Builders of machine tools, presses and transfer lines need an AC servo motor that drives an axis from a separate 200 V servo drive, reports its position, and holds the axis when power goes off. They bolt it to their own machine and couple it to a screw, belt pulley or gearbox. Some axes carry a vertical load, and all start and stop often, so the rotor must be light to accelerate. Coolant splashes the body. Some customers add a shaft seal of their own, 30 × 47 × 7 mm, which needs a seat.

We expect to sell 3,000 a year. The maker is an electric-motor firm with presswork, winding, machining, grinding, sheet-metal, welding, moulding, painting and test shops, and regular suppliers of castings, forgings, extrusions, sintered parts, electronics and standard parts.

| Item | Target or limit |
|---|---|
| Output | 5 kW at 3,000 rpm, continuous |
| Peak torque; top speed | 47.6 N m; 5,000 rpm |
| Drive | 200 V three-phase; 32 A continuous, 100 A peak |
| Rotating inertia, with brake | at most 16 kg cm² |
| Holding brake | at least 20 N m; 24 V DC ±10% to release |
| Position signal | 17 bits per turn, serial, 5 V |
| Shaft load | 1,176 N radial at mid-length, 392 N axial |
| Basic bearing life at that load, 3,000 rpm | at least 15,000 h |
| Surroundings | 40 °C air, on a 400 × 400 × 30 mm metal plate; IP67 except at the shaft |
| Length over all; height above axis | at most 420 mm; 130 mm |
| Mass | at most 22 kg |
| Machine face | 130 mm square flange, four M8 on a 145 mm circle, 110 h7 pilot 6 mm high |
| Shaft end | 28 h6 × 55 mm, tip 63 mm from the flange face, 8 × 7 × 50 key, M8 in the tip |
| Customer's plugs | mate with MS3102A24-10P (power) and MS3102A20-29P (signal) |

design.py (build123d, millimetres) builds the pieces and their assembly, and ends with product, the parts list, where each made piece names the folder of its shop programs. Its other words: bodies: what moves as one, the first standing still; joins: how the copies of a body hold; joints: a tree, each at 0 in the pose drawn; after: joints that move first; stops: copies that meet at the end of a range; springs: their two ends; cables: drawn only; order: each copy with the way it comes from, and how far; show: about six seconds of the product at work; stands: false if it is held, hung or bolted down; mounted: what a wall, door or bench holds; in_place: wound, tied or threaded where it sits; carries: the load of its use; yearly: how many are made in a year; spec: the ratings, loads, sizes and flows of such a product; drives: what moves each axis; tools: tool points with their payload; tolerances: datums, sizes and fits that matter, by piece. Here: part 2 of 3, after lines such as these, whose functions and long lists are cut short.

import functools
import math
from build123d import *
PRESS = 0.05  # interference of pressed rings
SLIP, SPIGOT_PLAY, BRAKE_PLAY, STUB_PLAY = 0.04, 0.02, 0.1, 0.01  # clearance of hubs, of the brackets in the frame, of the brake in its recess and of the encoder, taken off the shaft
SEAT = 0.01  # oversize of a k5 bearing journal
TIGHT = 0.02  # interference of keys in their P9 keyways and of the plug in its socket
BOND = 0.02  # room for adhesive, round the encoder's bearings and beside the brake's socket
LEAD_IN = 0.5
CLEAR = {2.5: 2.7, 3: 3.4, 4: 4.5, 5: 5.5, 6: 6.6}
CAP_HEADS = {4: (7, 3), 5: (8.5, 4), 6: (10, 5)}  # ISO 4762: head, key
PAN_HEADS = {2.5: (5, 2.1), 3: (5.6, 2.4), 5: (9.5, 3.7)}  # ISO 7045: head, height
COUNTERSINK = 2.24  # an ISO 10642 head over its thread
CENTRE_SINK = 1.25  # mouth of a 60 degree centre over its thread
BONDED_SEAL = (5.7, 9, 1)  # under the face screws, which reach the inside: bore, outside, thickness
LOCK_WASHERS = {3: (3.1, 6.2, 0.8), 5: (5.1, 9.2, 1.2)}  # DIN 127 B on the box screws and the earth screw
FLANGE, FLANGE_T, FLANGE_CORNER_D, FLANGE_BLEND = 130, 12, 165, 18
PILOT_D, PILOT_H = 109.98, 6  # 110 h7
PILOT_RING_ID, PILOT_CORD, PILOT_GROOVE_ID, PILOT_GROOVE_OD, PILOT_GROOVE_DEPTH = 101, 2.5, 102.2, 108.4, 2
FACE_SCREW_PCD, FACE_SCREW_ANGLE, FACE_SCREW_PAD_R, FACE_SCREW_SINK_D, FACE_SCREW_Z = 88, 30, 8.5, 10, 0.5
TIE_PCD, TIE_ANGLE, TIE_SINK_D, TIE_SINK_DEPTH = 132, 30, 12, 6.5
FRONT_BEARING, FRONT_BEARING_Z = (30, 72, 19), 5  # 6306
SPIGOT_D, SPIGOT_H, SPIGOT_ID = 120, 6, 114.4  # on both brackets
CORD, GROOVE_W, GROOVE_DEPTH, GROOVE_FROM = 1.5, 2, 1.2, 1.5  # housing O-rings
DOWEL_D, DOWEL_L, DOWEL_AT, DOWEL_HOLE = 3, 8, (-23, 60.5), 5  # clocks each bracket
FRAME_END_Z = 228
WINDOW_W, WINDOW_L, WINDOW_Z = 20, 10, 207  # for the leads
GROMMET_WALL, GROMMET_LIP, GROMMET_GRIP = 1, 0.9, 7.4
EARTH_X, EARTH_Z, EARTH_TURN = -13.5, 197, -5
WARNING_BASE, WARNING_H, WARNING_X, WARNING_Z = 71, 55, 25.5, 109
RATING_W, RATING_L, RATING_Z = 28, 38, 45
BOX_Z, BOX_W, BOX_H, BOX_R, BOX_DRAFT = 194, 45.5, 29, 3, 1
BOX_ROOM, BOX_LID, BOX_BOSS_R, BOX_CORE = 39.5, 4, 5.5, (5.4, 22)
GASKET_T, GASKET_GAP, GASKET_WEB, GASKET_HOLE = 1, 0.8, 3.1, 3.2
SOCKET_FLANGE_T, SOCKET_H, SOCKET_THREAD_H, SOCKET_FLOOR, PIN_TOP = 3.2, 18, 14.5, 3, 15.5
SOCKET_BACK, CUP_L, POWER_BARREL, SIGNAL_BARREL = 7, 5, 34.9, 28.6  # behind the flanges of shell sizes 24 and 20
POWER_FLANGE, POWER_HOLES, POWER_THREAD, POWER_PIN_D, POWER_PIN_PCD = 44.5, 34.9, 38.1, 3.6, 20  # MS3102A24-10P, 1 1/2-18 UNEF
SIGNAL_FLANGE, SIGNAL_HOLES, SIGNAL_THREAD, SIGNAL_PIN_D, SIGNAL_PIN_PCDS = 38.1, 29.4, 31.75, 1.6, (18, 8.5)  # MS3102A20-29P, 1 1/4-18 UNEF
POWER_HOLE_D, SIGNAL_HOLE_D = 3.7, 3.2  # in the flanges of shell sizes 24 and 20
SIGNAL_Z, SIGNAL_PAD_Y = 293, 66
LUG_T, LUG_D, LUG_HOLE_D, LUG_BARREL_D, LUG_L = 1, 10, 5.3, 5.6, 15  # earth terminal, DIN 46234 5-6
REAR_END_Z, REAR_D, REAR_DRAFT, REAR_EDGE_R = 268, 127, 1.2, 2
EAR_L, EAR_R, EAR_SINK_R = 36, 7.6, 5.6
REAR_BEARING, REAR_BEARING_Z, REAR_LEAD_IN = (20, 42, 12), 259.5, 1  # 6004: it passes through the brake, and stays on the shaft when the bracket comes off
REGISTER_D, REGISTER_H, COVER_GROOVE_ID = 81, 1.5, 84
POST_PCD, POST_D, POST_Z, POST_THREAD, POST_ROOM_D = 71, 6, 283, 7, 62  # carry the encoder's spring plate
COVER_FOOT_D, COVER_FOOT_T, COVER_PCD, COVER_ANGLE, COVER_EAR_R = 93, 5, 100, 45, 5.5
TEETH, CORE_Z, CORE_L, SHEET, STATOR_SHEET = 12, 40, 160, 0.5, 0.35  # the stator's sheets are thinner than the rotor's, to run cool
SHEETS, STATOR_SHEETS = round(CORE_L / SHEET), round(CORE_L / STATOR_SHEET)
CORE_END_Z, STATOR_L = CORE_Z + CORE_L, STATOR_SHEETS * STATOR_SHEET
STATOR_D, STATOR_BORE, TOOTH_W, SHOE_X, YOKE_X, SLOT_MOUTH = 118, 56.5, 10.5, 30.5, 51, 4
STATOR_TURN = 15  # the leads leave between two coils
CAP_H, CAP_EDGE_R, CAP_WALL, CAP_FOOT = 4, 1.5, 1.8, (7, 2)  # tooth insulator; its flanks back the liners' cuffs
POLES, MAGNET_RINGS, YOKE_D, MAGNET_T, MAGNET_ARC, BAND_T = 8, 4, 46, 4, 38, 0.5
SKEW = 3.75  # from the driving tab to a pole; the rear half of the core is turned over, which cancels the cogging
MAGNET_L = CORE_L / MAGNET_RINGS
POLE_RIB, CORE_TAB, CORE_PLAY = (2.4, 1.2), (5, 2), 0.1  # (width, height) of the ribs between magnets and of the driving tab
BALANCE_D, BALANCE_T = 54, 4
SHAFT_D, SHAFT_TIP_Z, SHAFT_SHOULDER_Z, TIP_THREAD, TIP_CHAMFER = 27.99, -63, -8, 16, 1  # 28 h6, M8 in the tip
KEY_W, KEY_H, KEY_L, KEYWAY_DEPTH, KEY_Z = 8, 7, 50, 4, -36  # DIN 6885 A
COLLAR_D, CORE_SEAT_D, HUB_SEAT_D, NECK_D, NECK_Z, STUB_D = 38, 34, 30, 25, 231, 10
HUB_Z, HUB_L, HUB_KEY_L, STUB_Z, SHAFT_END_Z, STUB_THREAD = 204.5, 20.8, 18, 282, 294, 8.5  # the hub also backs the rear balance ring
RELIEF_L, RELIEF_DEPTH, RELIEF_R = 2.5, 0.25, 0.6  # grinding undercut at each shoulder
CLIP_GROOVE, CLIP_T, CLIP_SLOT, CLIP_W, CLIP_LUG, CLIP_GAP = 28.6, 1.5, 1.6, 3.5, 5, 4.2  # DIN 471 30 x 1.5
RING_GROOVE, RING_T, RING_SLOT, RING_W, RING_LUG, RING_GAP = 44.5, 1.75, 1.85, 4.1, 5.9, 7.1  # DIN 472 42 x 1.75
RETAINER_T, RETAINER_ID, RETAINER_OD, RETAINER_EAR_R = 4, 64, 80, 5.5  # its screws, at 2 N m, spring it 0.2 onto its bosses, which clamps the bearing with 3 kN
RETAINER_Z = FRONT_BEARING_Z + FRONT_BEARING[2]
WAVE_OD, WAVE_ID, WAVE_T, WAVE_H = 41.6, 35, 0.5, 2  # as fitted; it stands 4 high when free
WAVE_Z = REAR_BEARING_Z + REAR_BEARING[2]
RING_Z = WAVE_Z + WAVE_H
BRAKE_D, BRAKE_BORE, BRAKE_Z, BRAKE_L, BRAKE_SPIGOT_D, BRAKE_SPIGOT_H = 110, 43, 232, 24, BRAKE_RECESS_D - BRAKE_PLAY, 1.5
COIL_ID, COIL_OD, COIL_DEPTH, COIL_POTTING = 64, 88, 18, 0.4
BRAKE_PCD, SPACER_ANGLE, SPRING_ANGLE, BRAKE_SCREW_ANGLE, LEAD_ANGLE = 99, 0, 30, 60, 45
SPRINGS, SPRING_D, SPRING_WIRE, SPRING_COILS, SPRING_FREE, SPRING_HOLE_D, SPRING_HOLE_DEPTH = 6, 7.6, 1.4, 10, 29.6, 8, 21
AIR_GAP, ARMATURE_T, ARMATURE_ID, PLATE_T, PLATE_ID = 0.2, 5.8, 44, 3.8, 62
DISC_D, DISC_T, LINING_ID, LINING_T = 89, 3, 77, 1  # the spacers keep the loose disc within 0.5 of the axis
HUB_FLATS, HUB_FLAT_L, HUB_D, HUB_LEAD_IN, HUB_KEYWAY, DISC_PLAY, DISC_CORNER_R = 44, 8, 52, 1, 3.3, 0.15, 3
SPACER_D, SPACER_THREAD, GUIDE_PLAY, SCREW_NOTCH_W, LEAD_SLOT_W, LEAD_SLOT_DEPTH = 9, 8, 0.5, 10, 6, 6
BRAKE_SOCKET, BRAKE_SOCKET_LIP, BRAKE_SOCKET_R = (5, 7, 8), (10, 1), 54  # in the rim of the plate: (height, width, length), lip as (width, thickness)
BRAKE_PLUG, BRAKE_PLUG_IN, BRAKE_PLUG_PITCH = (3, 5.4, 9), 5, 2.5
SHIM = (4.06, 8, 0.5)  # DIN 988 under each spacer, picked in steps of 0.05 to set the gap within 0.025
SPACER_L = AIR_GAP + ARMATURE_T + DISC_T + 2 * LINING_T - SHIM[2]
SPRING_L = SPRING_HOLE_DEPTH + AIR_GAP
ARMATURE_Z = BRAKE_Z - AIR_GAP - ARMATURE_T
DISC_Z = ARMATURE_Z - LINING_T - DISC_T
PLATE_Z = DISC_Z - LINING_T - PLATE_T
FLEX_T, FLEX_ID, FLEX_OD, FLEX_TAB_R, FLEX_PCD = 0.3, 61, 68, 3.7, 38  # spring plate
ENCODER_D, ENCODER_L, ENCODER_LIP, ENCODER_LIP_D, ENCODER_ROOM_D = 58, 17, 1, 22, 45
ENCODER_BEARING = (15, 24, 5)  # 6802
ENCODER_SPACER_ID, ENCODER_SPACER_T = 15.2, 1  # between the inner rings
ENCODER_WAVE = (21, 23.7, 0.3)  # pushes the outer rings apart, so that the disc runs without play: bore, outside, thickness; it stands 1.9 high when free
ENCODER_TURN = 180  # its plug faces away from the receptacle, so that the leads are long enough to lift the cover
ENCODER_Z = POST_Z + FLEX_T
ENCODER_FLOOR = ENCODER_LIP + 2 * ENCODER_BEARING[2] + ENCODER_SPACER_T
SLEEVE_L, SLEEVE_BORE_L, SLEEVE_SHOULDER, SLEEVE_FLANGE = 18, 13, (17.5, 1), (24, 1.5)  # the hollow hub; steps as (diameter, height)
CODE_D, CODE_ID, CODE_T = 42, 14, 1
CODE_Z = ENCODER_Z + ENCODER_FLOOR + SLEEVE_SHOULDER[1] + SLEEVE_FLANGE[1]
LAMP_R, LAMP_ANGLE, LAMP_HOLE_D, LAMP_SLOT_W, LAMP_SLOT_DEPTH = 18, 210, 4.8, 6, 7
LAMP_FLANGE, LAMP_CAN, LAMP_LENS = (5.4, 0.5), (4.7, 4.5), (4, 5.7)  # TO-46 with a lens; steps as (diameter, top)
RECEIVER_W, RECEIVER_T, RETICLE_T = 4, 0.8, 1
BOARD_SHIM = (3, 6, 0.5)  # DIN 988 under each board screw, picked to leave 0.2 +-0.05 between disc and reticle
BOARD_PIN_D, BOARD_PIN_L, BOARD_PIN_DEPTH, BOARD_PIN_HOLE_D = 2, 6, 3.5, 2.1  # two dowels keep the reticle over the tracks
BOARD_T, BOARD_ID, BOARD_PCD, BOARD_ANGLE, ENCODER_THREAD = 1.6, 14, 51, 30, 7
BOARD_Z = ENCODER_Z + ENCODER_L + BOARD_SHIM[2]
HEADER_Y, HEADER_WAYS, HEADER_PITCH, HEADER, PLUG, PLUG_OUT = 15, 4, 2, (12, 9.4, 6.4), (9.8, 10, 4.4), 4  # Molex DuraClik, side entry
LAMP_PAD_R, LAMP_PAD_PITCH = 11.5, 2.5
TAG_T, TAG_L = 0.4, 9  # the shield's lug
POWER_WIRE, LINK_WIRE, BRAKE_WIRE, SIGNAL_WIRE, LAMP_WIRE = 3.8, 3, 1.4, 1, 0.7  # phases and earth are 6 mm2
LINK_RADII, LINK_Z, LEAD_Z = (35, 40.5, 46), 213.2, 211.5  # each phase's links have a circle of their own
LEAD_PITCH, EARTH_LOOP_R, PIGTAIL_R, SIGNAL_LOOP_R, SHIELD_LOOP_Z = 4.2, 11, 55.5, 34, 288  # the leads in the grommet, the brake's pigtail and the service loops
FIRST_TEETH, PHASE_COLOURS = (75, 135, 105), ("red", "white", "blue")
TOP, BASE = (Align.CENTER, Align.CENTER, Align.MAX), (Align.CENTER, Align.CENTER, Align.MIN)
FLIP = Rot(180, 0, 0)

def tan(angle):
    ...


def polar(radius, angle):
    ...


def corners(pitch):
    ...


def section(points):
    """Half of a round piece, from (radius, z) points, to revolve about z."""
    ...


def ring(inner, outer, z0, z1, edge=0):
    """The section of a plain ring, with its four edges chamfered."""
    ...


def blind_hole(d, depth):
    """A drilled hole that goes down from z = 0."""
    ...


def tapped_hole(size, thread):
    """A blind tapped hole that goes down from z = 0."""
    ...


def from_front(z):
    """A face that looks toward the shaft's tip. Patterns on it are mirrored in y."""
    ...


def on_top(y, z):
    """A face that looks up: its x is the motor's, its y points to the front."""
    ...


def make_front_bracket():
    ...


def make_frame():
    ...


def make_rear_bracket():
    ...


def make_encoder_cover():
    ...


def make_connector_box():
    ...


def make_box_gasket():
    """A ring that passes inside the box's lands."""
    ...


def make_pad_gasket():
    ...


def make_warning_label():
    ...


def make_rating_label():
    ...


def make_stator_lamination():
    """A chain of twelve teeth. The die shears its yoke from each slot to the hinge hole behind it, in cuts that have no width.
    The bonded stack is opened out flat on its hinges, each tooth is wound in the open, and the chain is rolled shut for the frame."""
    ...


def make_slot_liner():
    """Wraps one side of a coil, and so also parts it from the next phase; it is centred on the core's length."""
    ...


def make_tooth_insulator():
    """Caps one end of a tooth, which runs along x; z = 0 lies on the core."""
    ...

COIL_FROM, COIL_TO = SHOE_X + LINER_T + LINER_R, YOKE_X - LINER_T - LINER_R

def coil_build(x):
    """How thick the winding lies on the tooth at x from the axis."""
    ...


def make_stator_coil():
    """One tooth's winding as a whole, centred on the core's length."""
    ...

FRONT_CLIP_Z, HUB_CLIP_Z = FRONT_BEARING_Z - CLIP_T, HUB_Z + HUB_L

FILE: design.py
# Ground journals from each end toward the collar: (diameter, free end, shoulder)
FRONT_JOURNALS = [(SHAFT_D, SHAFT_TIP_Z, SHAFT_SHOULDER_Z), (FRONT_BEARING[0] + SEAT, SHAFT_SHOULDER_Z, RETAINER_Z)]
REAR_JOURNALS = [(STUB_D - STUB_PLAY, SHAFT_END_Z, STUB_Z), (REAR_BEARING[0] + SEAT, STUB_Z, REAR_BEARING_Z), (NECK_D, REAR_BEARING_Z, NECK_Z), (HUB_SEAT_D - SLIP / 2, NECK_Z, HUB_Z),
                 (CORE_SEAT_D, HUB_Z, CORE_Z - BALANCE_T)]
# Circlip grooves: (from, to)
CLIP_GROOVES = [(FRONT_BEARING_Z - CLIP_SLOT, FRONT_BEARING_Z), (HUB_CLIP_Z, HUB_CLIP_Z + CLIP_SLOT)]
# Keyways, all toward +x: (middle, length, width, floor's distance from the axis)
KEYWAYS = [(KEY_Z, KEY_L, KEY_W - TIGHT, round(SHAFT_D) / 2 - KEYWAY_DEPTH), (HUB_Z + HUB_L / 2, HUB_KEY_L, KEY_W - TIGHT, HUB_SEAT_D / 2 - KEYWAY_DEPTH),
           ((CORE_Z + HUB_Z) / 2 - 0.5, HUB_Z - CORE_Z + CORE_TAB[0] + 1, CORE_TAB[0] + CORE_PLAY, CORE_SEAT_D / 2 - CORE_TAB[1])]


def journal_profile(journals, stock=0):
    """Half of the shaft's outline, from one end to the collar; stock is what the lathe leaves for the grinder."""
    points = []
    for d, end, shoulder in journals:
        way, r = math.copysign(1, shoulder - end), d / 2
        edge = TIP_CHAMFER if end == SHAFT_TIP_Z else 0.4
        points += [(r - edge, end), (r + stock, end + way * (edge + stock)), (r + stock, shoulder - way * (RELIEF_L + stock * RELIEF_L / 2 / RELIEF_DEPTH)),
                   (r - RELIEF_DEPTH, shoulder - way * RELIEF_L / 2), (r - RELIEF_DEPTH, shoulder, RELIEF_R)]
    return [*points, (COLLAR_D / 2 - LEAD_IN, shoulder), (COLLAR_D / 2, shoulder + way * LEAD_IN)]


def make_shaft():
    with BuildPart() as shaft:
        revolve(section([(0, SHAFT_TIP_Z), *journal_profile(FRONT_JOURNALS), *journal_profile(REAR_JOURNALS)[::-1], (0, SHAFT_END_Z)]), Axis.Z)
        for z0, z1 in CLIP_GROOVES:
            revolve(ring(CLIP_GROOVE, COLLAR_D, z0, z1), Axis.Z, mode=Mode.SUBTRACT)
        for z, length, width, floor in KEYWAYS:
            with BuildSketch(Plane.YZ.offset(floor)), Locations((0, z)):
                SlotOverall(length, width, rotation=90)
            extrude(amount=COLLAR_D / 2, mode=Mode.SUBTRACT)
        for face, size, thread in ((from_front(SHAFT_TIP_Z), 8, TIP_THREAD), (Plane.XY.offset(SHAFT_END_Z), 5, STUB_THREAD)):
            with Locations(face):
                add(tapped_hole(size, thread), mode=Mode.SUBTRACT)
                Cone(0, CENTRE_SINK * size / 2, CENTRE_SINK * size / 2 / tan(30), align=TOP, mode=Mode.SUBTRACT)
    return shaft.part


def make_rotor_lamination():
    with BuildPart() as lamination:
        with BuildSketch():
            Circle(YOKE_D / 2)
            with PolarLocations(YOKE_D / 2, POLES, 180 / POLES + SKEW):
                Rectangle(2 * POLE_RIB[1], POLE_RIB[0])
            Circle((CORE_SEAT_D + CORE_PLAY) / 2, mode=Mode.SUBTRACT)
            with Locations((CORE_SEAT_D / 2 + 0.3, 0)):
                Rectangle(2 * CORE_TAB[1], CORE_TAB[0])
        extrude(amount=SHEET)
    return lamination.part


def make_magnet():
    with BuildPart() as magnet:
        revolve(ring(YOKE_D, YOKE_D + 2 * MAGNET_T, 0, MAGNET_L).rotate(Axis.Z, -MAGNET_ARC / 2), Axis.Z, MAGNET_ARC)
    return magnet.part


def make_rotor_band():
    with BuildPart() as band:
        revolve(ring(YOKE_D + 2 * MAGNET_T, YOKE_D + 2 * (MAGNET_T + BAND_T), 0, CORE_L), Axis.Z)
    return band.part


def make_balance_ring():
    with BuildPart() as balance:
        revolve(ring(CORE_SEAT_D - PRESS, BALANCE_D, 0, BALANCE_T, LEAD_IN), Axis.Z)
    return balance.part


def make_bearing_retainer():
    with BuildPart() as retainer:
        with BuildSketch() as flat:
            Circle(RETAINER_OD / 2)
            with PolarLocations(FACE_SCREW_PCD / 2 - RETAINER_EAR_R, 3, FACE_SCREW_ANGLE):
                SlotCenterToCenter(2 * RETAINER_EAR_R, 2 * RETAINER_EAR_R)
            fillet([v for v in flat.vertices() if math.hypot(v.X, v.Y) < RETAINER_OD / 2 + 0.1 and abs(v.Y) > 1], RETAINER_T)
            Circle(RETAINER_ID / 2, mode=Mode.SUBTRACT)
            with PolarLocations(FACE_SCREW_PCD / 2, 3, FACE_SCREW_ANGLE):
                Circle(5 / 2, mode=Mode.SUBTRACT)  # M5
        extrude(amount=RETAINER_T)
    return retainer.part


# ---------------------------------------------------------------- brake


def make_brake_body():
    """The magnet: z = 0 is its pole face, its spigot enters the rear bracket, and its bore leads the rear bearing to its seat."""
    r, bore, spigot, end = BRAKE_D / 2, BRAKE_BORE / 2, BRAKE_SPIGOT_D / 2, BRAKE_L + BRAKE_SPIGOT_H
    with BuildPart() as body:
        revolve(section([(bore, LEAD_IN), (bore + LEAD_IN, 0), (r - LEAD_IN, 0), (r, LEAD_IN), (r, BRAKE_L - LEAD_IN), (r - LEAD_IN, BRAKE_L), (spigot, BRAKE_L, 0.4), (spigot, end - 0.3), (spigot - 0.3, end), (bore, end)]), Axis.Z)
        revolve(ring(COIL_ID, COIL_OD, 0, COIL_DEPTH), Axis.Z, mode=Mode.SUBTRACT)
        with PolarLocations(BRAKE_PCD / 2, SPRINGS, SPRING_ANGLE):
            Cylinder(SPRING_HOLE_D / 2, SPRING_HOLE_DEPTH, align=BASE, mode=Mode.SUBTRACT)
        with PolarLocations(BRAKE_PCD / 2, 3, BRAKE_SCREW_ANGLE):
            Hole(CLEAR[5] / 2)
        with Locations(from_front(0)), PolarLocations(BRAKE_PCD / 2, 3, -SPACER_ANGLE):
            add(tapped_hole(4, SPACER_THREAD), mode=Mode.SUBTRACT)
        with PolarLocations(BRAKE_PCD / 2, 1, LEAD_ANGLE):
            Box(BRAKE_D - COIL_OD - 6, LEAD_SLOT_W, LEAD_SLOT_DEPTH, align=BASE, mode=Mode.SUBTRACT)
    return body.part


def make_brake_coil():
    with BuildPart() as coil:
        revolve(ring(COIL_ID + COIL_POTTING, COIL_OD - COIL_POTTING, COIL_POTTING, COIL_DEPTH, LEAD_IN), Axis.Z)
    return coil.part


def make_brake_spring():
    with BuildPart() as spring:
        revolve(ring(SPRING_D - 2 * SPRING_WIRE, SPRING_D, 0, SPRING_L), Axis.Z)
    return spring.part


def brake_plate_outline(bore, notches):
    """A ring with round-ended notches in its rim, each kind as (width, count, first angle)."""
    with BuildSketch() as flat:
        Circle(BRAKE_D / 2)
        for width, count, angle in notches:
            with PolarLocations(BRAKE_PCD / 2 + width, count, angle):
                SlotCenterToCenter(2 * width, width, mode=Mode.SUBTRACT)
        fillet([v for v in flat.vertices() if math.hypot(v.X, v.Y) > BRAKE_D / 2 - 0.1 and abs(v.Y) > 0.1], 1)
        Circle(bore / 2, mode=Mode.SUBTRACT)
    return flat.sketch


ACCESS_NOTCHES = [(SCREW_NOTCH_W, 3, BRAKE_SCREW_ANGLE), (BRAKE_SOCKET[1] + 2 * BOND, 1, LEAD_ANGLE)]


def make_armature():
    with BuildPart() as armature:
        extrude(brake_plate_outline(ARMATURE_ID, [*ACCESS_NOTCHES, (SPACER_D + GUIDE_PLAY, 3, SPACER_ANGLE)]), ARMATURE_T)
    return armature.part


def make_brake_plate():
    with BuildPart() as plate:
        extrude(brake_plate_outline(PLATE_ID, ACCESS_NOTCHES), PLATE_T)
        with Locations(from_front(0)), PolarLocations(BRAKE_PCD / 2, 3, -SPACER_ANGLE):
            CounterSinkHole(CLEAR[4] / 2, COUNTERSINK * 4 / 2, counter_sink_angle=90)
    return plate.part


def make_brake_spacer():
    with BuildPart() as spacer:
        revolve(ring(CLEAR[4], SPACER_D, 0, SPACER_L, 0.2), Axis.Z)
    return spacer.part


def make_brake_disc():
    with BuildPart() as disc:
        with BuildSketch():
            Circle(DISC_D / 2)
            RectangleRounded(HUB_FLATS + DISC_PLAY, HUB_FLATS + DISC_PLAY, DISC_CORNER_R, mode=Mode.SUBTRACT)
        extrude(amount=DISC_T)
    return disc.part


def make_brake_lining():
    with BuildPart() as lining:
        revolve(ring(LINING_ID, DISC_D, 0, LINING_T), Axis.Z)
    return lining.part


def make_brake_hub():
    with BuildPart() as hub:
        with BuildSketch():
            Rectangle(HUB_FLATS, HUB_FLATS, rotation=45)
        extrude(amount=HUB_L)
        chamfer(hub.edges().group_by(Axis.Z)[-1], HUB_LEAD_IN)
        Cylinder(HUB_D, HUB_L - HUB_FLAT_L, align=BASE)
        revolve(ring(HUB_SEAT_D, HUB_D, 0, HUB_L, LEAD_IN), Axis.Z, mode=Mode.INTERSECT)
        Box(HUB_SEAT_D / 2 + HUB_KEYWAY, KEY_W, HUB_L, align=(Align.MIN, Align.CENTER, Align.MIN), mode=Mode.SUBTRACT)
    return hub.part


# ---------------------------------------------------------------- encoder

ENCODER_SEAT_R = (ENCODER_BEARING[1] + BOND) / 2
ENCODER_BORE = [(ENCODER_ROOM_D / 2 + LEAD_IN, ENCODER_L), (ENCODER_ROOM_D / 2, ENCODER_L - LEAD_IN), (ENCODER_ROOM_D / 2, ENCODER_FLOOR, 0.4), (ENCODER_SEAT_R + 0.3, ENCODER_FLOOR),
                (ENCODER_SEAT_R, ENCODER_FLOOR - 0.3), (ENCODER_SEAT_R, ENCODER_LIP), (ENCODER_LIP_D / 2, ENCODER_LIP), (ENCODER_LIP_D / 2, 0)]


def make_encoder_body():
    r = ENCODER_D / 2
    with BuildPart() as body:
        revolve(section([*ENCODER_BORE, (r - LEAD_IN, 0), (r, LEAD_IN), (r, ENCODER_L - LEAD_IN), (r - LEAD_IN, ENCODER_L)]), Axis.Z)
        with Locations((0, 0, ENCODER_L)), PolarLocations(BOARD_PCD / 2, 3, BOARD_ANGLE):
            add(tapped_hole(2.5, ENCODER_THREAD), mode=Mode.SUBTRACT)
        with Locations((0, 0, ENCODER_L)), PolarLocations(BOARD_PCD / 2, 2):
            Cylinder(BOARD_PIN_D / 2, BOARD_PIN_DEPTH, align=TOP, mode=Mode.SUBTRACT)
            add(blind_hole(BOARD_PIN_D - 0.2, BOARD_PIN_DEPTH + 1), mode=Mode.SUBTRACT)
        with Locations(from_front(0)), PolarLocations(FLEX_PCD / 2, 2, 90):
            add(tapped_hole(3, ENCODER_THREAD), mode=Mode.SUBTRACT)
        with PolarLocations(LAMP_R, 1, LAMP_ANGLE):
            Hole(LAMP_HOLE_D / 2)
        with BuildSketch(), PolarLocations(r, 1, LAMP_ANGLE):
            SlotCenterToCenter(2 * (r - LAMP_R), LAMP_SLOT_W)
        extrude(amount=LAMP_SLOT_DEPTH, mode=Mode.SUBTRACT)
    return body.part


def sleeve_profile():
    """The encoder hub's outside, from the end that meets the shaft's shoulder."""
    journal, seat = (ENCODER_BEARING[0] + SEAT / 2) / 2, (CODE_ID - SLIP) / 2
    shoulder = ENCODER_Z + ENCODER_FLOOR - STUB_Z
    flange, disc = shoulder + SLEEVE_SHOULDER[1], CODE_Z - STUB_Z
    return [(journal - 0.3, 0), (journal, 0.3), (journal, shoulder), (SLEEVE_SHOULDER[0] / 2, shoulder), (SLEEVE_SHOULDER[0] / 2, flange), (SLEEVE_FLANGE[0] / 2, flange),
            (SLEEVE_FLANGE[0] / 2, disc), (seat, disc), (seat, SLEEVE_L - 0.3), (seat - 0.3, SLEEVE_L)]


def make_encoder_hub():
    with BuildPart() as hub:
        revolve(section([*sleeve_profile(), (CLEAR[5] / 2, SLEEVE_L), (CLEAR[5] / 2, SLEEVE_BORE_L), (STUB_D / 2, SLEEVE_BORE_L), (STUB_D / 2, 0.4), (STUB_D / 2 + 0.4, 0)]), Axis.Z)
    return hub.part


def make_encoder_spacer():
    with BuildPart() as spacer:
        revolve(ring(ENCODER_SPACER_ID, SLEEVE_SHOULDER[0], 0, ENCODER_SPACER_T), Axis.Z)
    return spacer.part


def make_code_disc():
    with BuildPart() as disc:
        revolve(ring(CODE_ID, CODE_D, 0, CODE_T), Axis.Z)
    return disc.part


def make_spring_plate():
    """A thin ring, fast to the bracket at two ears and to the encoder at two tongues: stiff in turning, soft along the shaft."""
    tongue = (FLEX_ID - FLEX_PCD) / 2
    with BuildPart() as plate:
        with BuildSketch() as flat:
            Circle(FLEX_OD / 2)
            with PolarLocations(POST_PCD / 2, 2):
                Circle(FLEX_TAB_R)
            Circle(FLEX_ID / 2, mode=Mode.SUBTRACT)
            with PolarLocations((FLEX_PCD + tongue) / 2 - 1, 2, 90):
                SlotCenterToCenter(tongue - 2, 2 * FLEX_TAB_R)
            with PolarLocations(POST_PCD / 2, 2), Locations((0, 0)):
                Circle(CLEAR[3] / 2, mode=Mode.SUBTRACT)
            with PolarLocations(FLEX_PCD / 2, 2, 90):
                Circle(CLEAR[3] / 2, mode=Mode.SUBTRACT)
        extrude(amount=FLEX_T)
    return plate.part


def make_encoder_board():
    with BuildPart() as board:
        with BuildSketch():
            Circle(ENCODER_D / 2)
            Circle(BOARD_ID / 2, mode=Mode.SUBTRACT)
            with PolarLocations(BOARD_PCD / 2, 3, BOARD_ANGLE):
                Circle(CLEAR[2.5] / 2, mode=Mode.SUBTRACT)
            with PolarLocations(BOARD_PCD / 2, 2):
                Circle(BOARD_PIN_HOLE_D / 2, mode=Mode.SUBTRACT)
        extrude(amount=BOARD_T)
    return board.part


# ---------------------------------------------------------------- bought parts


def shank(size, length):
    return [(size / 2, -length + 0.12 * size), (0.38 * size, -length), (0, -length)]


def make_cap_screw(size, length):
    head, key = CAP_HEADS[size]
    with BuildPart() as screw:
        revolve(section([(0, size), (0.45 * head, size), (head / 2, 0.9 * size), (head / 2, 0), (size / 2, 0), *shank(size, length)]), Axis.Z)
        with BuildSketch(Plane.XY.offset(size)):
            RegularPolygon(key / 2, 6, major_radius=False)
        extrude(amount=-0.55 * size, mode=Mode.SUBTRACT)
    return screw.part


def make_pan_screw(size, length):
    head, height = PAN_HEADS[size]
    with BuildPart() as screw:
        revolve(section([(0, height), (head / 2, height, 0.55 * height), (head / 2, 0), (size / 2, 0), *shank(size, length)]), Axis.Z)
        with BuildSketch(Plane.XY.offset(height)), PolarLocations(0, 2, angular_range=180):
            Rectangle(0.5 * head, 0.12 * head)
        extrude(amount=-0.55 * height, mode=Mode.SUBTRACT)
    return screw.part


def make_countersunk_screw(size, length):
    with BuildPart() as screw:
        revolve(section([(0, 0), (COUNTERSINK * size / 2, 0), (size / 2, (1 - COUNTERSINK) * size / 2), *shank(size, length)]), Axis.Z)
        with BuildSketch():
            RegularPolygon(2.5 / 2, 6, major_radius=False)
        extrude(amount=-0.45 * size, mode=Mode.SUBTRACT)
    return screw.part


def make_dowel(d, length):
    with BuildPart() as dowel:
        Cylinder(d / 2, length, align=BASE)
        chamfer(dowel.edges().filter_by(GeomType.CIRCLE), d / 10)
    return dowel.part


def make_washer(bore, outside, thickness):
    with BuildPart() as washer:
        revolve(ring(bore, outside, 0, thickness), Axis.Z)
    return washer.part


def make_lock_washer(size):
    bore, outside, thickness = LOCK_WASHERS[size]
    with BuildPart() as washer:
        add(make_washer(bore, outside, thickness))
        with Locations(Location((outside / 2, 0, thickness / 2), (30, 0, 0))):
            Box(outside / 2 + 1, 0.3, 4 * thickness, mode=Mode.SUBTRACT)
    return washer.part


def make_grommet():
    """z = 0 lies on the frame."""
    with BuildPart() as grommet:
        for lip, z, height in ((GROMMET_LIP, 0, GROMMET_WALL), (0, -GROMMET_GRIP, GROMMET_GRIP), (GROMMET_LIP, -GROMMET_GRIP - GROMMET_WALL, GROMMET_WALL)):
            with BuildSketch(Plane.XY.offset(z)):
                SlotOverall(WINDOW_W + 2 * lip, WINDOW_L + 2 * lip)
                SlotOverall(WINDOW_W - 2 * GROMMET_WALL, WINDOW_L - 2 * GROMMET_WALL, mode=Mode.SUBTRACT)
            extrude(amount=height)
    return grommet.part


def make_bearing_ring(bore, outside, width, inner):
    """The inner ring of a sealed ball bearing, with its raceway, or the outer one with balls and seals."""
    parting, ball = bore + 0.32 * (outside - bore), 0.28 * (outside - bore)
    with BuildPart() as race:
        revolve(ring(bore, parting, 0, width, 0.3) if inner else ring(parting + 0.1, outside, 0, width, 0.3), Axis.Z)
        with Locations((0, 0, width / 2)):
            Torus((bore + outside) / 4, ball / 2 + (0.05 if inner else 0), mode=Mode.SUBTRACT if inner else Mode.ADD)
    return race.part


def make_shaft_circlip():
    r, lug_w, hole = CLIP_GROOVE / 2, 4, 2
    across = (CLIP_GAP + lug_w) / 2
    with BuildPart() as clip:
        with BuildSketch() as flat:
            with Locations((0, 0.2 * CLIP_W)):
                Circle(r + 0.8 * CLIP_W)
            with Locations((-across, -0.6 * r), (across, -0.6 * r)):
                Rectangle(lug_w, r + CLIP_LUG, align=(Align.CENTER, Align.MAX))
            Circle(r + CLIP_LUG, mode=Mode.INTERSECT)
            Circle(r, mode=Mode.SUBTRACT)
            Rectangle(CLIP_GAP, r + 2 * CLIP_LUG, align=(Align.CENTER, Align.MAX), mode=Mode.SUBTRACT)
            fillet(flat.vertices(), 0.15 * CLIP_W)
            with Locations(*[(x, -math.sqrt((r + CLIP_LUG - hole) ** 2 - x**2)) for x in (-across, across)]):
                Circle(hole / 2, mode=Mode.SUBTRACT)
        extrude(amount=CLIP_T)
    return clip.part


def make_bore_circlip():
    r, hole = RING_GROOVE / 2, 2.5
    reach, across = r - RING_LUG + hole, RING_GAP / 2 + hole
    turn = math.asin(across / reach)
    with BuildPart() as clip:
        with BuildSketch() as flat:
            Circle(r + RING_W)
            with Locations((0, -0.2 * RING_W)):
                Circle(r - 0.8 * RING_W, mode=Mode.SUBTRACT)
            with Locations(Rot(0, 0, math.degrees(turn))), Locations((-RING_GAP / 4, -r)):
                Rectangle(2 * hole + RING_GAP / 2, 2 * RING_LUG)
            mirror(about=Plane.YZ)
            Circle(r, mode=Mode.INTERSECT)
            Rectangle(RING_GAP, 2 * r, align=(Align.CENTER, Align.MAX), mode=Mode.SUBTRACT)
            fillet(flat.vertices(), 0.2 * RING_W)
            with Locations(*[(x, -reach * math.cos(turn)) for x in (-across, across)]):
                Circle(hole / 2, mode=Mode.SUBTRACT)
        extrude(amount=RING_T)
    return clip.part


def make_wave_washer(bore, outside, thickness, height):
    wave = (height - thickness) / 2
    edges = [Edge.make_spline([(*polar(d / 2, a), wave + wave * math.cos(math.radians(3 * a))) for a in range(0, 360, 10)], periodic=True) for d in (bore, outside)]
    with BuildPart() as washer:
        extrude(Face.make_surface_from_curves(*edges), amount=thickness, dir=(0, 0, 1))
    return washer.part


def make_key(length):
    with BuildPart() as key:
        with BuildSketch():
            SlotOverall(length, KEY_W)
        extrude(amount=KEY_H)
        chamfer(key.faces().filter_by(Plane.XY).edges(), 0.3)
    return key.part


def make_o_ring(bore, cord):
    with BuildPart() as o_ring:
        Torus((bore + cord) / 2, cord / 2)
    return o_ring.part


POWER_PINS = [*[polar(POWER_PIN_PCD / 2, -30 - 60 * k) for k in range(6)], (0, 0)]  # A to G
SIGNAL_PINS = [*[polar(SIGNAL_PIN_PCDS[0] / 2, 75 - 30 * k) for k in range(12)], *[polar(SIGNAL_PIN_PCDS[1] / 2, 90 - 72 * k) for k in range(5)]]  # A to T


def make_receptacle(flange, holes, hole_d, thread, barrel, pins, pin_d):
    """Shell and insert of a box-mounting MS receptacle; z = 0 is the back of its flange."""
    r, top, face = thread / 2, SOCKET_FLANGE_T + SOCKET_H, SOCKET_FLANGE_T
    nose, bore, back = r - 1.4, r - 2.6, barrel / 2
    with BuildPart() as shell:
        with BuildSketch():
            RectangleRounded(flange, flange, BOX_R)
            with GridLocations(holes, holes, 2, 2):
                Circle(hole_d / 2, mode=Mode.SUBTRACT)
        extrude(amount=face)
        revolve(section([(0, -SOCKET_BACK), (back, -SOCKET_BACK), (back, face), (r - 1, face), (r - 1, face + 1.5), (r, face + 2.5), (r, face + SOCKET_THREAD_H - 1), (nose, face + SOCKET_THREAD_H),
                         (nose, top - 0.4), (nose - 0.4, top), (bore, top), (bore, face + SOCKET_FLOOR), (0, face + SOCKET_FLOOR)]), Axis.Z)
        with Locations((0, bore, face)):
            Box(2.4, 2, SOCKET_H - 1, align=BASE)  # keys the plug
        with Locations(*pins):
            Hole(pin_d / 2)
    return shell.part


def make_contact(pin_d):
    r, cup = pin_d / 2, 0.75 * pin_d
    with BuildPart() as contact:
        revolve(section([(0, SOCKET_FLANGE_T + PIN_TOP), (r, SOCKET_FLANGE_T + PIN_TOP, 0.9 * r), (r, -SOCKET_BACK), (cup, -SOCKET_BACK), (cup, -SOCKET_BACK - CUP_L), (0, -SOCKET_BACK - CUP_L)]), Axis.Z)
    return contact.part


def make_earth_lug():
    with BuildPart() as lug:
        with BuildSketch():
            Circle(LUG_D / 2)
            Rectangle(LUG_L / 2 + 1, LUG_BARREL_D - 1, align=(Align.MIN, Align.CENTER))
            Circle(LUG_HOLE_D / 2, mode=Mode.SUBTRACT)
        extrude(amount=LUG_T)
        with BuildSketch(Plane.YZ.offset(LUG_L / 2)), Locations((0, LUG_BARREL_D / 2)):
            Circle(LUG_BARREL_D / 2)
        extrude(amount=LUG_L / 2)
    return lug.part


def make_solder_tag():
    with BuildPart() as tag:
        with BuildSketch():
            Circle(3)
            with Locations((TAG_L / 2, 0)):
                SlotCenterToCenter(TAG_L, 3)
            Circle(3.2 / 2, mode=Mode.SUBTRACT)
        extrude(amount=TAG_T)
    return tag.part


def make_lamp():
    (flange, flange_top), (can, can_top), (lens, top) = LAMP_FLANGE, LAMP_CAN, LAMP_LENS
    with BuildPart() as lamp:
        revolve(section([(0, 0), (flange / 2, 0), (flange / 2, flange_top), (can / 2, flange_top), (can / 2, can_top), (lens / 2, can_top), (lens / 2, top, 1.1), (0, top)]), Axis.Z)
        with GridLocations(0, LAMP_PAD_PITCH, 1, 2):
            Cylinder(0.25, 4.5, align=TOP)
    return lamp.part


def make_chip(thickness):
    """The photo receiver, or the glass reticle on its face."""
    with BuildPart() as chip:
        Box(RECEIVER_W, RECEIVER_W, thickness, align=TOP)
    return chip.part


def make_brake_socket():
    """Its lip lies on z = 0, and it opens toward -z."""
    (height, width, length), (lip_w, lip_t) = BRAKE_SOCKET, BRAKE_SOCKET_LIP
    with BuildPart() as socket:
        Box(height, width, length, align=BASE)
        Box(height, lip_w, lip_t, align=TOP)
        with BuildSketch(Plane.XY.offset(-lip_t)):
            Rectangle(BRAKE_PLUG[0] - TIGHT, BRAKE_PLUG[1] - TIGHT)
            Rectangle(BRAKE_PLUG[0] / 2 + 0.6, 1.4, align=(Align.MIN, Align.CENTER))  # keyway
        extrude(amount=BRAKE_PLUG_IN, mode=Mode.SUBTRACT)
    return socket.part


def make_brake_plug():
    with BuildPart() as plug:
        Box(*BRAKE_PLUG, align=BASE)
        Box(BRAKE_PLUG[0] / 2 + 0.5, 1.2, BRAKE_PLUG[2], align=(Align.MIN, Align.CENTER, Align.MIN))  # key
    return plug.part


def make_header():
    """Stands on z = 0 and opens toward +y."""
    with BuildPart() as header:
        Box(*HEADER, align=(Align.CENTER, Align.MIN, Align.MIN))
        with Locations((0, HEADER[1] - PLUG[1] + PLUG_OUT, HEADER[2] / 2)):
            Box(PLUG[0] - TIGHT, PLUG[1], PLUG[2] - TIGHT, align=(Align.CENTER, Align.MIN, Align.CENTER), mode=Mode.SUBTRACT)
        with Locations((0, HEADER[1], HEADER[2])):
            Box(3, 4, 1.2, align=(Align.CENTER, Align.MAX, Align.MAX), mode=Mode.SUBTRACT)  # keyway
    return header.part

def make_plug():
    with BuildPart() as plug:
        Box(*PLUG, align=(Align.CENTER, Align.MIN, Align.CENTER))
        with Locations((0, PLUG[1], PLUG[2] / 2)):
            Box(2.8, PLUG_OUT + 3, 0.8, align=(Align.CENTER, Align.MAX, Align.MIN))  # key
    return plug.part


# ---------------------------------------------------------------- assembly

MOTOR = Plane((0, 0, FLANGE / 2), x_dir=(-1, 0, 0), z_dir=(0, 1, 0)).location  # the shaft's axis; the flange face is at y = 0


def at(z, angle=0, radius=0):
    return MOTOR * Rot(0, 0, angle) * Pos(radius, 0, z)


def circle_of(count, pcd, first, z):
    return [at(z, first + 360 * k / count, pcd / 2) for k in range(count)]


def above(y, z):
    return MOTOR * on_top(y, z).location


def square_of(pitch, base, lift=0):
    return [base * Pos(x, y, SOCKET_FLANGE_T + lift) for x, y in corners(pitch)]


def keyway(z, floor):
    return MOTOR * Plane((floor, 0, z), x_dir=(0, 0, 1), z_dir=(1, 0, 0)).location


POWER_Y, SIGNAL_Y = FLANGE / 2 + BOX_H, SIGNAL_PAD_Y + GASKET_GAP
SQUEEZE = (GASKET_T - GASKET_GAP) / 2
POWER_SOCKET, SIGNAL_SOCKET = above(POWER_Y, BOX_Z), above(SIGNAL_Y, SIGNAL_Z)
EARTH_LUG = above(FLANGE / 2, EARTH_Z) * Pos(EARTH_X, 0, 0) * Rot(0, 0, EARTH_TURN)
SHIELD_TAG = at(ENCODER_Z, 0, POST_PCD / 2) * Rot(0, 0, -100)
LAMP = at(ENCODER_Z + LAMP_SLOT_DEPTH - LAMP_FLANGE[1], ENCODER_TURN + LAMP_ANGLE, LAMP_R)
RECEIVER = at(BOARD_Z, ENCODER_TURN + LAMP_ANGLE, LAMP_R)
BRAKE_SOCKET_AT = at(PLATE_Z, LEAD_ANGLE, BRAKE_SOCKET_R)
BRAKE_PLUG_AT = BRAKE_SOCKET_AT * Pos(0, 0, BRAKE_PLUG_IN - BRAKE_PLUG[2] - BRAKE_SOCKET_LIP[1])
HEADER_AT = at(BOARD_Z + BOARD_T, ENCODER_TURN) * Pos(0, HEADER_Y, 0)
PLUG_AT = HEADER_AT * Pos(0, HEADER[1] - PLUG[1] + PLUG_OUT, HEADER[2] / 2)
FRAME_RING_ID = SPIGOT_D - 2 * GROOVE_DEPTH - 0.3

if __name__ == "__main__":
    stator_sheet, rotor_sheet, liner, insulator, coil = make_stator_lamination(), make_rotor_lamination(), make_slot_liner(), make_tooth_insulator(), make_stator_coil()
    magnet, balance_ring, lining, spring, spacer, box_gasket = make_magnet(), make_balance_ring(), make_brake_lining(), make_brake_spring(), make_brake_spacer(), make_box_gasket()
    gap_shim, board_shim, m3_washer, m5_seal = make_washer(*SHIM), make_washer(*BOARD_SHIM), make_lock_washer(3), make_washer(*BONDED_SEAL)
    dowel, board_pin, frame_ring, shaft_clip = make_dowel(DOWEL_D, DOWEL_L), make_dowel(BOARD_PIN_D, BOARD_PIN_L), make_o_ring(FRAME_RING_ID, CORD), make_shaft_circlip()
    power_pin, signal_pin = make_contact(POWER_PIN_D), make_contact(SIGNAL_PIN_D)
    small_inner, small_outer = make_bearing_ring(*ENCODER_BEARING, True), make_bearing_ring(*ENCODER_BEARING, False)
    m6x20, m6x50, m5x30, m4x12 = make_cap_screw(6, 20), make_cap_screw(6, 50), make_cap_screw(5, 30), make_cap_screw(4, 12)
    m3x40, m3x10, m3x6, m2x8, m4x20 = make_pan_screw(3, 40), make_pan_screw(3, 10), make_pan_screw(3, 6), make_pan_screw(2.5, 8), make_countersunk_screw(4, 20)
    small_bearings = [at(ENCODER_Z + ENCODER_LIP + k * (ENCODER_BEARING[2] + ENCODER_SPACER_T)) for k in range(2)]
    assembly = Compound(children=[
        at(FLANGE_T) * make_frame(),  # Frame-1
        at(0) * make_front_bracket(),  # Front bracket-1
        at(FRAME_END_Z) * make_rear_bracket(),  # Rear bracket-1
        at(REAR_END_Z) * make_encoder_cover(),  # Encoder cover-1
        above(FLANGE / 2, BOX_Z) * make_connector_box(),  # Connector box-1
        *[place * FLIP * m6x20 for place in circle_of(4, TIE_PCD, TIE_ANGLE, TIE_SINK_DEPTH)],  # Front screw
        *[place * m6x50 for place in circle_of(4, TIE_PCD, TIE_ANGLE, FRAME_END_Z + EAR_L)],  # Rear screw
        *[place * FLIP * m5x30 for place in circle_of(3, FACE_SCREW_PCD, FACE_SCREW_ANGLE, FACE_SCREW_Z - BONDED_SEAL[2])],  # Retainer screw
        *[place * FLIP * m5_seal for place in circle_of(3, FACE_SCREW_PCD, FACE_SCREW_ANGLE, FACE_SCREW_Z)],  # Retainer screw seal
        *[place * m4x12 for place in circle_of(4, COVER_PCD, COVER_ANGLE, REAR_END_Z + COVER_FOOT_T)],  # Cover screw
        *[at(z - DOWEL_L / 2) * Pos(*DOWEL_AT) * dowel for z in (FLANGE_T, FRAME_END_Z)],  # Dowel
        at(PILOT_GROOVE_DEPTH - PILOT_H - PILOT_CORD / 2) * make_o_ring(PILOT_RING_ID, PILOT_CORD),  # Pilot O-ring-1
        *[at(z) * frame_ring for z in (FLANGE_T + GROOVE_FROM + GROOVE_W / 2, FRAME_END_Z - GROOVE_FROM - GROOVE_W / 2)],  # Frame O-ring
        at(REAR_END_Z - GROOVE_DEPTH / 2) * make_o_ring(COVER_GROOVE_ID, CORD),  # Cover O-ring-1
        above(FLANGE / 2, WARNING_Z) * Pos(WARNING_X, 0, 0) * make_warning_label(),  # Warning label-1
        above(FLANGE / 2, RATING_Z) * make_rating_label(),  # Rating label-1
        # stator
        *[at(CORE_Z + k * STATOR_SHEET, STATOR_TURN) * stator_sheet for k in range(STATOR_SHEETS)],  # Stator lamination
        *[place * flank * liner for flank in (Rot(), FLIP) for place in circle_of(TEETH, 0, STATOR_TURN, CORE_Z + STATOR_L / 2)],  # Slot liner
        *[place * FLIP * insulator for place in circle_of(TEETH, 0, STATOR_TURN, CORE_Z)],  # Tooth insulator
        *[place * insulator for place in circle_of(TEETH, 0, STATOR_TURN, CORE_Z + STATOR_L)],  # Tooth insulator
        *[place * coil for place in circle_of(TEETH, 0, STATOR_TURN, CORE_Z + STATOR_L / 2)],  # Stator coil
        above(FLANGE / 2, WINDOW_Z) * make_grommet(),  # Grommet-1
        # rotor and its bearings
        at(0) * make_shaft(),  # Shaft-1
        keyway(KEYWAYS[0][0], KEYWAYS[0][3]) * make_key(KEY_L),  # Output key-1
        *[at(CORE_Z + k * SHEET) * rotor_sheet for k in range(SHEETS // 2)],  # Rotor lamination
        *[at(CORE_Z + (k + 1) * SHEET) * FLIP * rotor_sheet for k in range(SHEETS // 2, SHEETS)],  # Rotor lamination
        *[place * magnet for k in range(MAGNET_RINGS) for place in circle_of(POLES, 0, SKEW if k < MAGNET_RINGS / 2 else -SKEW, CORE_Z + k * MAGNET_L)],  # Magnet
        at(CORE_Z) * make_rotor_band(),  # Rotor band-1
        *[at(z) * balance_ring for z in (CORE_Z - BALANCE_T, CORE_END_Z)],  # Balance ring
        at(FRONT_BEARING_Z) * make_bearing_ring(*FRONT_BEARING, True),  # Front bearing inner-1
        at(FRONT_BEARING_Z) * make_bearing_ring(*FRONT_BEARING, False),  # Front bearing outer-1
        at(RETAINER_Z) * make_bearing_retainer(),  # Bearing retainer-1
        at(REAR_BEARING_Z) * make_bearing_ring(*REAR_BEARING, True),  # Rear bearing inner-1
        at(REAR_BEARING_Z) * make_bearing_ring(*REAR_BEARING, False),  # Rear bearing outer-1
        at(WAVE_Z, 90) * make_wave_washer(WAVE_ID, WAVE_OD, WAVE_T, WAVE_H),  # Wave washer-1
        *[at(z) * shaft_clip for z in (FRONT_CLIP_Z, HUB_CLIP_Z)],  # Shaft circlip
        at(RING_Z) * make_bore_circlip(),  # Bore circlip-1
        # brake
        at(BRAKE_Z) * make_brake_body(),  # Brake body-1
        at(BRAKE_Z) * make_brake_coil(),  # Brake coil-1
        *[place * spring for place in circle_of(SPRINGS, BRAKE_PCD, SPRING_ANGLE, BRAKE_Z - AIR_GAP)],  # Brake spring
        at(ARMATURE_Z) * make_armature(),  # Armature-1
        at(DISC_Z, 45) * make_brake_disc(),  # Brake disc-1
        *[at(z) * lining for z in (DISC_Z - LINING_T, DISC_Z + DISC_T)],  # Brake lining
        at(PLATE_Z) * make_brake_plate(),  # Brake plate-1
        *[place * spacer for place in circle_of(3, BRAKE_PCD, SPACER_ANGLE, PLATE_Z + PLATE_T)],  # Brake spacer
        *[place * FLIP * gap_shim for place in circle_of(3, BRAKE_PCD, SPACER_ANGLE, BRAKE_Z)],  # Gap shim
        *[place * FLIP * m4x20 for place in circle_of(3, BRAKE_PCD, SPACER_ANGLE, PLATE_Z)],  # Plate screw
        *[place * FLIP * m5x30 for place in circle_of(3, BRAKE_PCD, BRAKE_SCREW_ANGLE, BRAKE_Z)],  # Brake screw
        at(HUB_Z) * make_brake_hub(),  # Brake hub-1
        keyway(KEYWAYS[1][0], KEYWAYS[1][3]) * make_key(HUB_KEY_L),  # Hub key-1
        BRAKE_SOCKET_AT * make_brake_socket(),  # Brake socket-1
        BRAKE_PLUG_AT * make_brake_plug(),  # Brake plug-1
        # encoder
        at(ENCODER_Z, ENCODER_TURN) * make_encoder_body(),  # Encoder body-1
        *[place * small_inner for place in small_bearings],  # Encoder bearing inner
        *[place * small_outer for place in small_bearings],  # Encoder bearing outer
        at(ENCODER_Z + ENCODER_LIP + ENCODER_BEARING[2]) * make_encoder_spacer(),  # Encoder spacer-1
        at(ENCODER_Z + ENCODER_LIP + ENCODER_BEARING[2]) * make_wave_washer(*ENCODER_WAVE, ENCODER_SPACER_T),  # Encoder wave washer-1
        at(STUB_Z) * make_encoder_hub(),  # Encoder hub-1
        at(CODE_Z) * make_code_disc(),  # Code disc-1
        at(STUB_Z + SLEEVE_L) * make_cap_screw(5, 12),  # Centre bolt-1
        LAMP * make_lamp(),  # Encoder lamp-1
        at(POST_Z) * make_spring_plate(),  # Spring plate-1
        *[place * FLIP * m3x6 for place in circle_of(2, FLEX_PCD, 90, POST_Z)],  # Spring plate screw
        SHIELD_TAG * Pos(0, 0, TAG_T) * m3x6,  # Spring plate screw-3
        at(ENCODER_Z, 180, POST_PCD / 2) * m3x6,  # Spring plate screw-4
        SHIELD_TAG * make_solder_tag(),  # Shield tag-1
        at(BOARD_Z, ENCODER_TURN) * make_encoder_board(),  # Encoder board-1
        RECEIVER * make_chip(RECEIVER_T),  # Photo receiver-1
        RECEIVER * Pos(0, 0, -RECEIVER_T) * make_chip(RETICLE_T),  # Reticle-1
        *[place * board_pin for place in circle_of(2, BOARD_PCD, ENCODER_TURN, ENCODER_Z + ENCODER_L - BOARD_PIN_DEPTH)],  # Board dowel
        *[place * board_shim for place in circle_of(3, BOARD_PCD, ENCODER_TURN + BOARD_ANGLE, ENCODER_Z + ENCODER_L)],  # Board shim
        *[place * m2x8 for place in circle_of(3, BOARD_PCD, ENCODER_TURN + BOARD_ANGLE, BOARD_Z + BOARD_T)],  # Board screw
        HEADER_AT * make_header(),  # Board socket-1
        PLUG_AT * make_plug(),  # Board plug-1
        # receptacles
        *[above(y - SQUEEZE, BOX_Z) * box_gasket for y in (FLANGE / 2, POWER_Y - GASKET_GAP)],  # Box gasket
        POWER_SOCKET * make_receptacle(POWER_FLANGE, POWER_HOLES, POWER_HOLE_D, POWER_THREAD, POWER_BARREL, POWER_PINS, POWER_PIN_D),  # Power receptacle-1
        *[POWER_SOCKET * Pos(*pin) * power_pin for pin in POWER_PINS],  # Power pin
        *[place * m3x40 for place in square_of(POWER_HOLES, POWER_SOCKET, LOCK_WASHERS[3][2])],  # Box screw
        *[place * m3_washer for place in square_of(POWER_HOLES, POWER_SOCKET)],  # Box washer
        EARTH_LUG * make_earth_lug(),  # Earth lug-1
        EARTH_LUG * Pos(0, 0, LUG_T) * make_lock_washer(5),  # Earth washer-1
        EARTH_LUG * Pos(0, 0, LUG_T + LOCK_WASHERS[5][2]) * make_pan_screw(5, 8),  # Earth screw-1
        above(SIGNAL_PAD_Y - SQUEEZE, SIGNAL_Z) * make_pad_gasket(),  # Pad gasket-1
        SIGNAL_SOCKET * make_receptacle(SIGNAL_FLANGE, SIGNAL_HOLES, SIGNAL_HOLE_D, SIGNAL_THREAD, SIGNAL_BARREL, SIGNAL_PINS, SIGNAL_PIN_D),  # Encoder receptacle-1
        *[SIGNAL_SOCKET * Pos(*pin) * signal_pin for pin in SIGNAL_PINS],  # Encoder pin
        *[place * m3x10 for place in square_of(SIGNAL_HOLES, SIGNAL_SOCKET)],  # Pad screw
    ])

# ---------------------------------------------------------------- wiring


def stop(place, heading, at=(0, 0, 0)):
    """A point on a wire's way and its heading there, both given in a place's own axes."""
    start = (place * Pos(*at)).position
    return ["housing", list(start), list(((place * Pos(*at) * Pos(*heading)).position - start).normalized())]


def wire(d, colour, *stops):
    return {"d": d, "finish": f"{colour} plastic", "through": list(stops)}


def on_coil(tooth, x, across, heading):
    return stop(at(CORE_Z + STATOR_L + CAP_H + coil_build(x), tooth, x), heading, (0, across, 0))


def link(first, last, radius):
    """Joins the rear ends of two coils, in an arch over those between."""
    between = [stop(at(LINK_Z, angle, radius), (0, 1, 0)) for angle in range(first + 30, last, 30)]
    return wire(LINK_WIRE, "yellow", on_coil(first, radius, 2, (0, 2, 1)), *between, on_coil(last, radius, -2, (0, 2, -1)))


def on_cup(socket, pin):
    return stop(socket, (0, 0, 1), (*pin, -SOCKET_BACK - CUP_L))


def phase_lead(k):
    """U and W start on the two coils beside the window; V comes from the next one, and runs out in the valley between them."""
    side = 1 - k
    if side:
        start = [on_coil(FIRST_TEETH[k], LINK_RADII[0] + 3.5, 2 * side, (1, side, 1.2)), stop(MOTOR, (0, 1, -0.35), (LEAD_PITCH * side, YOKE_X, LEAD_Z))]
    else:
        start = [on_coil(FIRST_TEETH[k], COIL_FROM + 2, -2, (-0.3, -1, 0.4)), stop(at(LEAD_Z - 2.5, FIRST_TEETH[2] + 3, COIL_FROM + 1), (0.2, -1, 0)), stop(MOTOR, (0, 1, 0), (0, YOKE_X - 6, LEAD_Z - 2.5))]
    window = stop(MOTOR, (0, 1, -0.1 - 0.2 * abs(side)), (LEAD_PITCH * side, (STATOR_D + FLANGE) / 4, WINDOW_Z - 0.3))
    return wire(POWER_WIRE, PHASE_COLOURS[k], *start, window, on_cup(POWER_SOCKET, POWER_PINS[k]))


def earth_lead():
    """A loop of 60 mm round the front of the box: with the lug screwed down, its end stands well above the box to be soldered to pin D."""
    x, y = POWER_PINS[3]
    loop = above(FLANGE / 2, BOX_Z) * Pos(x + EARTH_LOOP_R, y + 1.5, LUG_BARREL_D / 2)
    return wire(POWER_WIRE, "green", stop(EARTH_LUG, (1, 0, 0), (LUG_L, 0, LUG_BARREL_D / 2)), stop(loop, (0, 1, 0), (EARTH_LOOP_R, 0, 0)), stop(loop, (-1, 0, 0.3), (0, EARTH_LOOP_R, 2)),
                stop(POWER_SOCKET, (0, -1, 1), (x, y, -SOCKET_BACK - CUP_L)))


def coil_lead(side):
    """From the brake coil, through the notch in the armature, to the socket in the plate."""
    slot, across = at(0, LEAD_ANGLE), side * BRAKE_PLUG_PITCH / 2
    return wire(BRAKE_WIRE, "yellow", stop(slot, (1, 0, 0), ((COIL_OD - COIL_POTTING) / 2, across, BRAKE_Z + LEAD_SLOT_DEPTH - 1.5)), stop(BRAKE_SOCKET_AT, (0, 0, -1), (0, across, BRAKE_SOCKET[2])))


def pigtail(side, pin):
    """From the brake's plug, between the coils and the frame, to the window, which is too short a way to reach anything that turns; then past the phase leads to its pin."""
    x, z = WINDOW_W / 2 - 2.8, WINDOW_Z - 0.5 + 0.8 * side
    return wire(BRAKE_WIRE, "yellow", stop(BRAKE_PLUG_AT, (0, 0, -1), (0, side * BRAKE_PLUG_PITCH / 2, 0)), stop(at(z, LEAD_ANGLE + 7, PIGTAIL_R), (0, 1, 0)), stop(at(z, 74, PIGTAIL_R - 1.5), (0, 1, 0)),
                stop(MOTOR, (0, 1, 0), (x, STATOR_D / 2, z)), stop(MOTOR, (0.2, 1, 0), (x + 0.4, FLANGE / 2 + 2, z)), stop(MOTOR, (0, 0, -1), (BOX_ROOM / 2 - 4, FLANGE / 2 + 10 + 2 * side, BOX_Z + 3)),
                on_cup(POWER_SOCKET, POWER_PINS[pin]))


def service_loop(radius, first, z, pin):
    """Round the encoder from the angle first, and up through the cover's port to a pin."""
    x, y = SIGNAL_PINS[pin]
    last = math.degrees(math.acos((x - 9) / radius))
    return [*[stop(at(z + (SIGNAL_Z - y - z) * k / 4, first + (last - first) * k / 4, radius), (0, -1, 0)) for k in range(5)], on_cup(SIGNAL_SOCKET, SIGNAL_PINS[pin])]


def signal_lead(k, pin, colour):
    across, radius = (k - (HEADER_WAYS - 1) / 2) * HEADER_PITCH, SIGNAL_LOOP_R + (HEADER_WAYS - 1 - k) * 1.1 * SIGNAL_WIRE
    return wire(SIGNAL_WIRE, colour, stop(PLUG_AT, (0, 1, 0), (across, PLUG[1], 0)), *service_loop(radius, ENCODER_TURN + 80 - 2 * k, BOARD_Z + BOARD_T + HEADER[2] / 2, pin))


def lamp_lead(side, colour):
    place, y, r, top, bend = at(0, ENCODER_TURN + LAMP_ANGLE), side * LAMP_PAD_PITCH / 2, ENCODER_D / 2 + 3, BOARD_Z + BOARD_T, 3.5
    return wire(LAMP_WIRE, colour, stop(place, (1, 0, 0), (LAMP_R, y, ENCODER_Z + 2.5)), stop(place, (1, 0, 0), (r - bend, y, ENCODER_Z + 2.5)), stop(place, (0, 0, 1), (r, y, ENCODER_Z + 2.5 + bend)),
                stop(place, (0, 0, 1), (r, y, top)), stop(place, (-1, 0, 0), (r - bend, y, top + bend)), stop(place, (-1, 0, 0), (LAMP_PAD_R + bend, y, top + bend)),
                stop(place, (0, 0, -1), (LAMP_PAD_R, y, top)))


# ---------------------------------------------------------------- product


def copies(name, count, first=1):
    return [f"{name}-{k}" for k in range(first, first + count)]


def made(folder, material, finish, **more):
    return {"folder": folder, "material": material, "finish": finish, **more}


def bought(name, material, finish, grams, **more):
    return {"bought": name, "material": material, "finish": finish, "grams": grams, **more}


def fits(*seats):
    """Round faces that are held closely, each as (diameter, z, band about the size as drawn)."""
    return {"features": [{"at": [-d / 2, 0, z], "size": band} for d, z, band in seats]}


def put(names, way=None, travel=0):
    step = {"put": [names] if isinstance(names, str) else names}
    return {**step, "from": way, "travel": travel} if way else step


def stack(name, count, first=1):
    return [put(f"{name}-{first}"), *[put(sheet, REAR, 2) for sheet in copies(name, count - 1, first + 1)]]


def magnet_rings(first):
    return [put(copies("Magnet", POLES, k * POLES + 1), REAR, 260 - k * MAGNET_L) for k in range(first, first + MAGNET_RINGS // 2)]


FRONT, REAR, UP, DOWN, KEY_SIDE = [0, -1, 0], [0, 1, 0], [0, 0, 1], [0, 0, -1], [-1, 0, 0]
AXIS_AT, SHAFT_END_AT = [0, 0, FLANGE / 2], [0, KEY_Z, FLANGE / 2]
FRONT_BEARING_PARTS, REAR_BEARING_PARTS = ["Front bearing inner-1", "Front bearing outer-1"], ["Rear bearing inner-1", "Rear bearing outer-1"]
LOCKED_SCREWS = [(["Centre bolt-1"], "Shaft-1"), (copies("Retainer screw", 3), "Bearing retainer-1"), (copies("Plate screw", 3), "Brake body-1"), (copies("Box screw", 4), "Frame-1"),
                 (copies("Brake screw", 3) + copies("Spring plate screw", 2, 3), "Rear bracket-1"), (copies("Spring plate screw", 2) + copies("Board screw", 3), "Encoder body-1"),
                 (copies("Pad screw", 4), "Encoder cover-1")]
FRONT_BEARING_NAME, REAR_BEARING_NAME = (f"ball bearing {size}, FKM seals, polyurea grease for 150 C" for size in ("6306-2RS C3, 30 x 72 x 19", "6004-2RS C3, 20 x 42 x 12"))
ENCODER_BEARING_NAME = "ball bearing 6802-ZZ C3, 15 x 24 x 5, low-outgassing grease for 150 C"
JOURNAL_BAND, SPIGOT_BAND = [-0.008, 0.001], [-0.012, 0.012]  # the journals are k5
POWER_NAME, SIGNAL_NAME = "receptacle MS3102A24-10P, conductive plating, 7 pins, 500 V 46 A", "receptacle MS3102A20-29P, conductive plating, 17 pins, 13 A"

product = {
    "name": "AC servo motor, 5 kW, 3,000 rpm, with holding brake",
    "yearly": 3000,
    "pieces": {
        "Frame": made("frame", "aluminium 6063-T6", "black paint"),
        "Front bracket": made("front_bracket", "aluminium A380", "aluminium"),
        "Rear bracket": made("rear_bracket", "aluminium A380", "black paint"),
        "Encoder cover": made("encoder_cover", "aluminium A380", "black paint"),
        "Connector box": made("connector_box", "aluminium A380", "black paint"),
        "Box gasket": made("box_gasket", "rubber FKM", "black rubber"),
        "Pad gasket": made("pad_gasket", "rubber FKM", "black rubber"),
        "Warning label": made("warning_label", "PET", "#c8c6c8 plastic"),
        "Rating label": made("rating_label", "PET", "#55524e plastic"),
        "Stator lamination": made("stator_lamination", "electrical steel M270-35A", "steel"),
        "Slot liner": made("slot_liner", "PPSU", "white plastic"),
        "Tooth insulator": made("tooth_insulator", "PPS-GF40", "#e6dcc0 plastic"),
        "Stator coil": bought("enamelled copper wire 3 x 1.4 mm, class F, 10 turns, 200 V 28 A", "copper", "copper", 161),  # bought as wire, wound on the tooth, and drawn as one block
        "Shaft": made("shaft", "steel C45", "steel"),
        "Rotor lamination": made("rotor_lamination", "electrical steel M400-50A", "steel"),
        "Magnet": bought("neodymium arc magnet N45UH, R27 x R23 x 40, 38 degrees", "sintered NdFeB", "nickel", 20),
        "Rotor band": bought("epoxy glass banding tape, class F", "glass fibre tape", "#ddd6a8 plastic", 25),  # bought as tape, wound on and cured, and drawn as one sleeve
        "Balance ring": made("balance_ring", "stainless steel 303", "stainless steel"),
        "Bearing retainer": made("bearing_retainer", "structural steel S355", "zinc steel"),
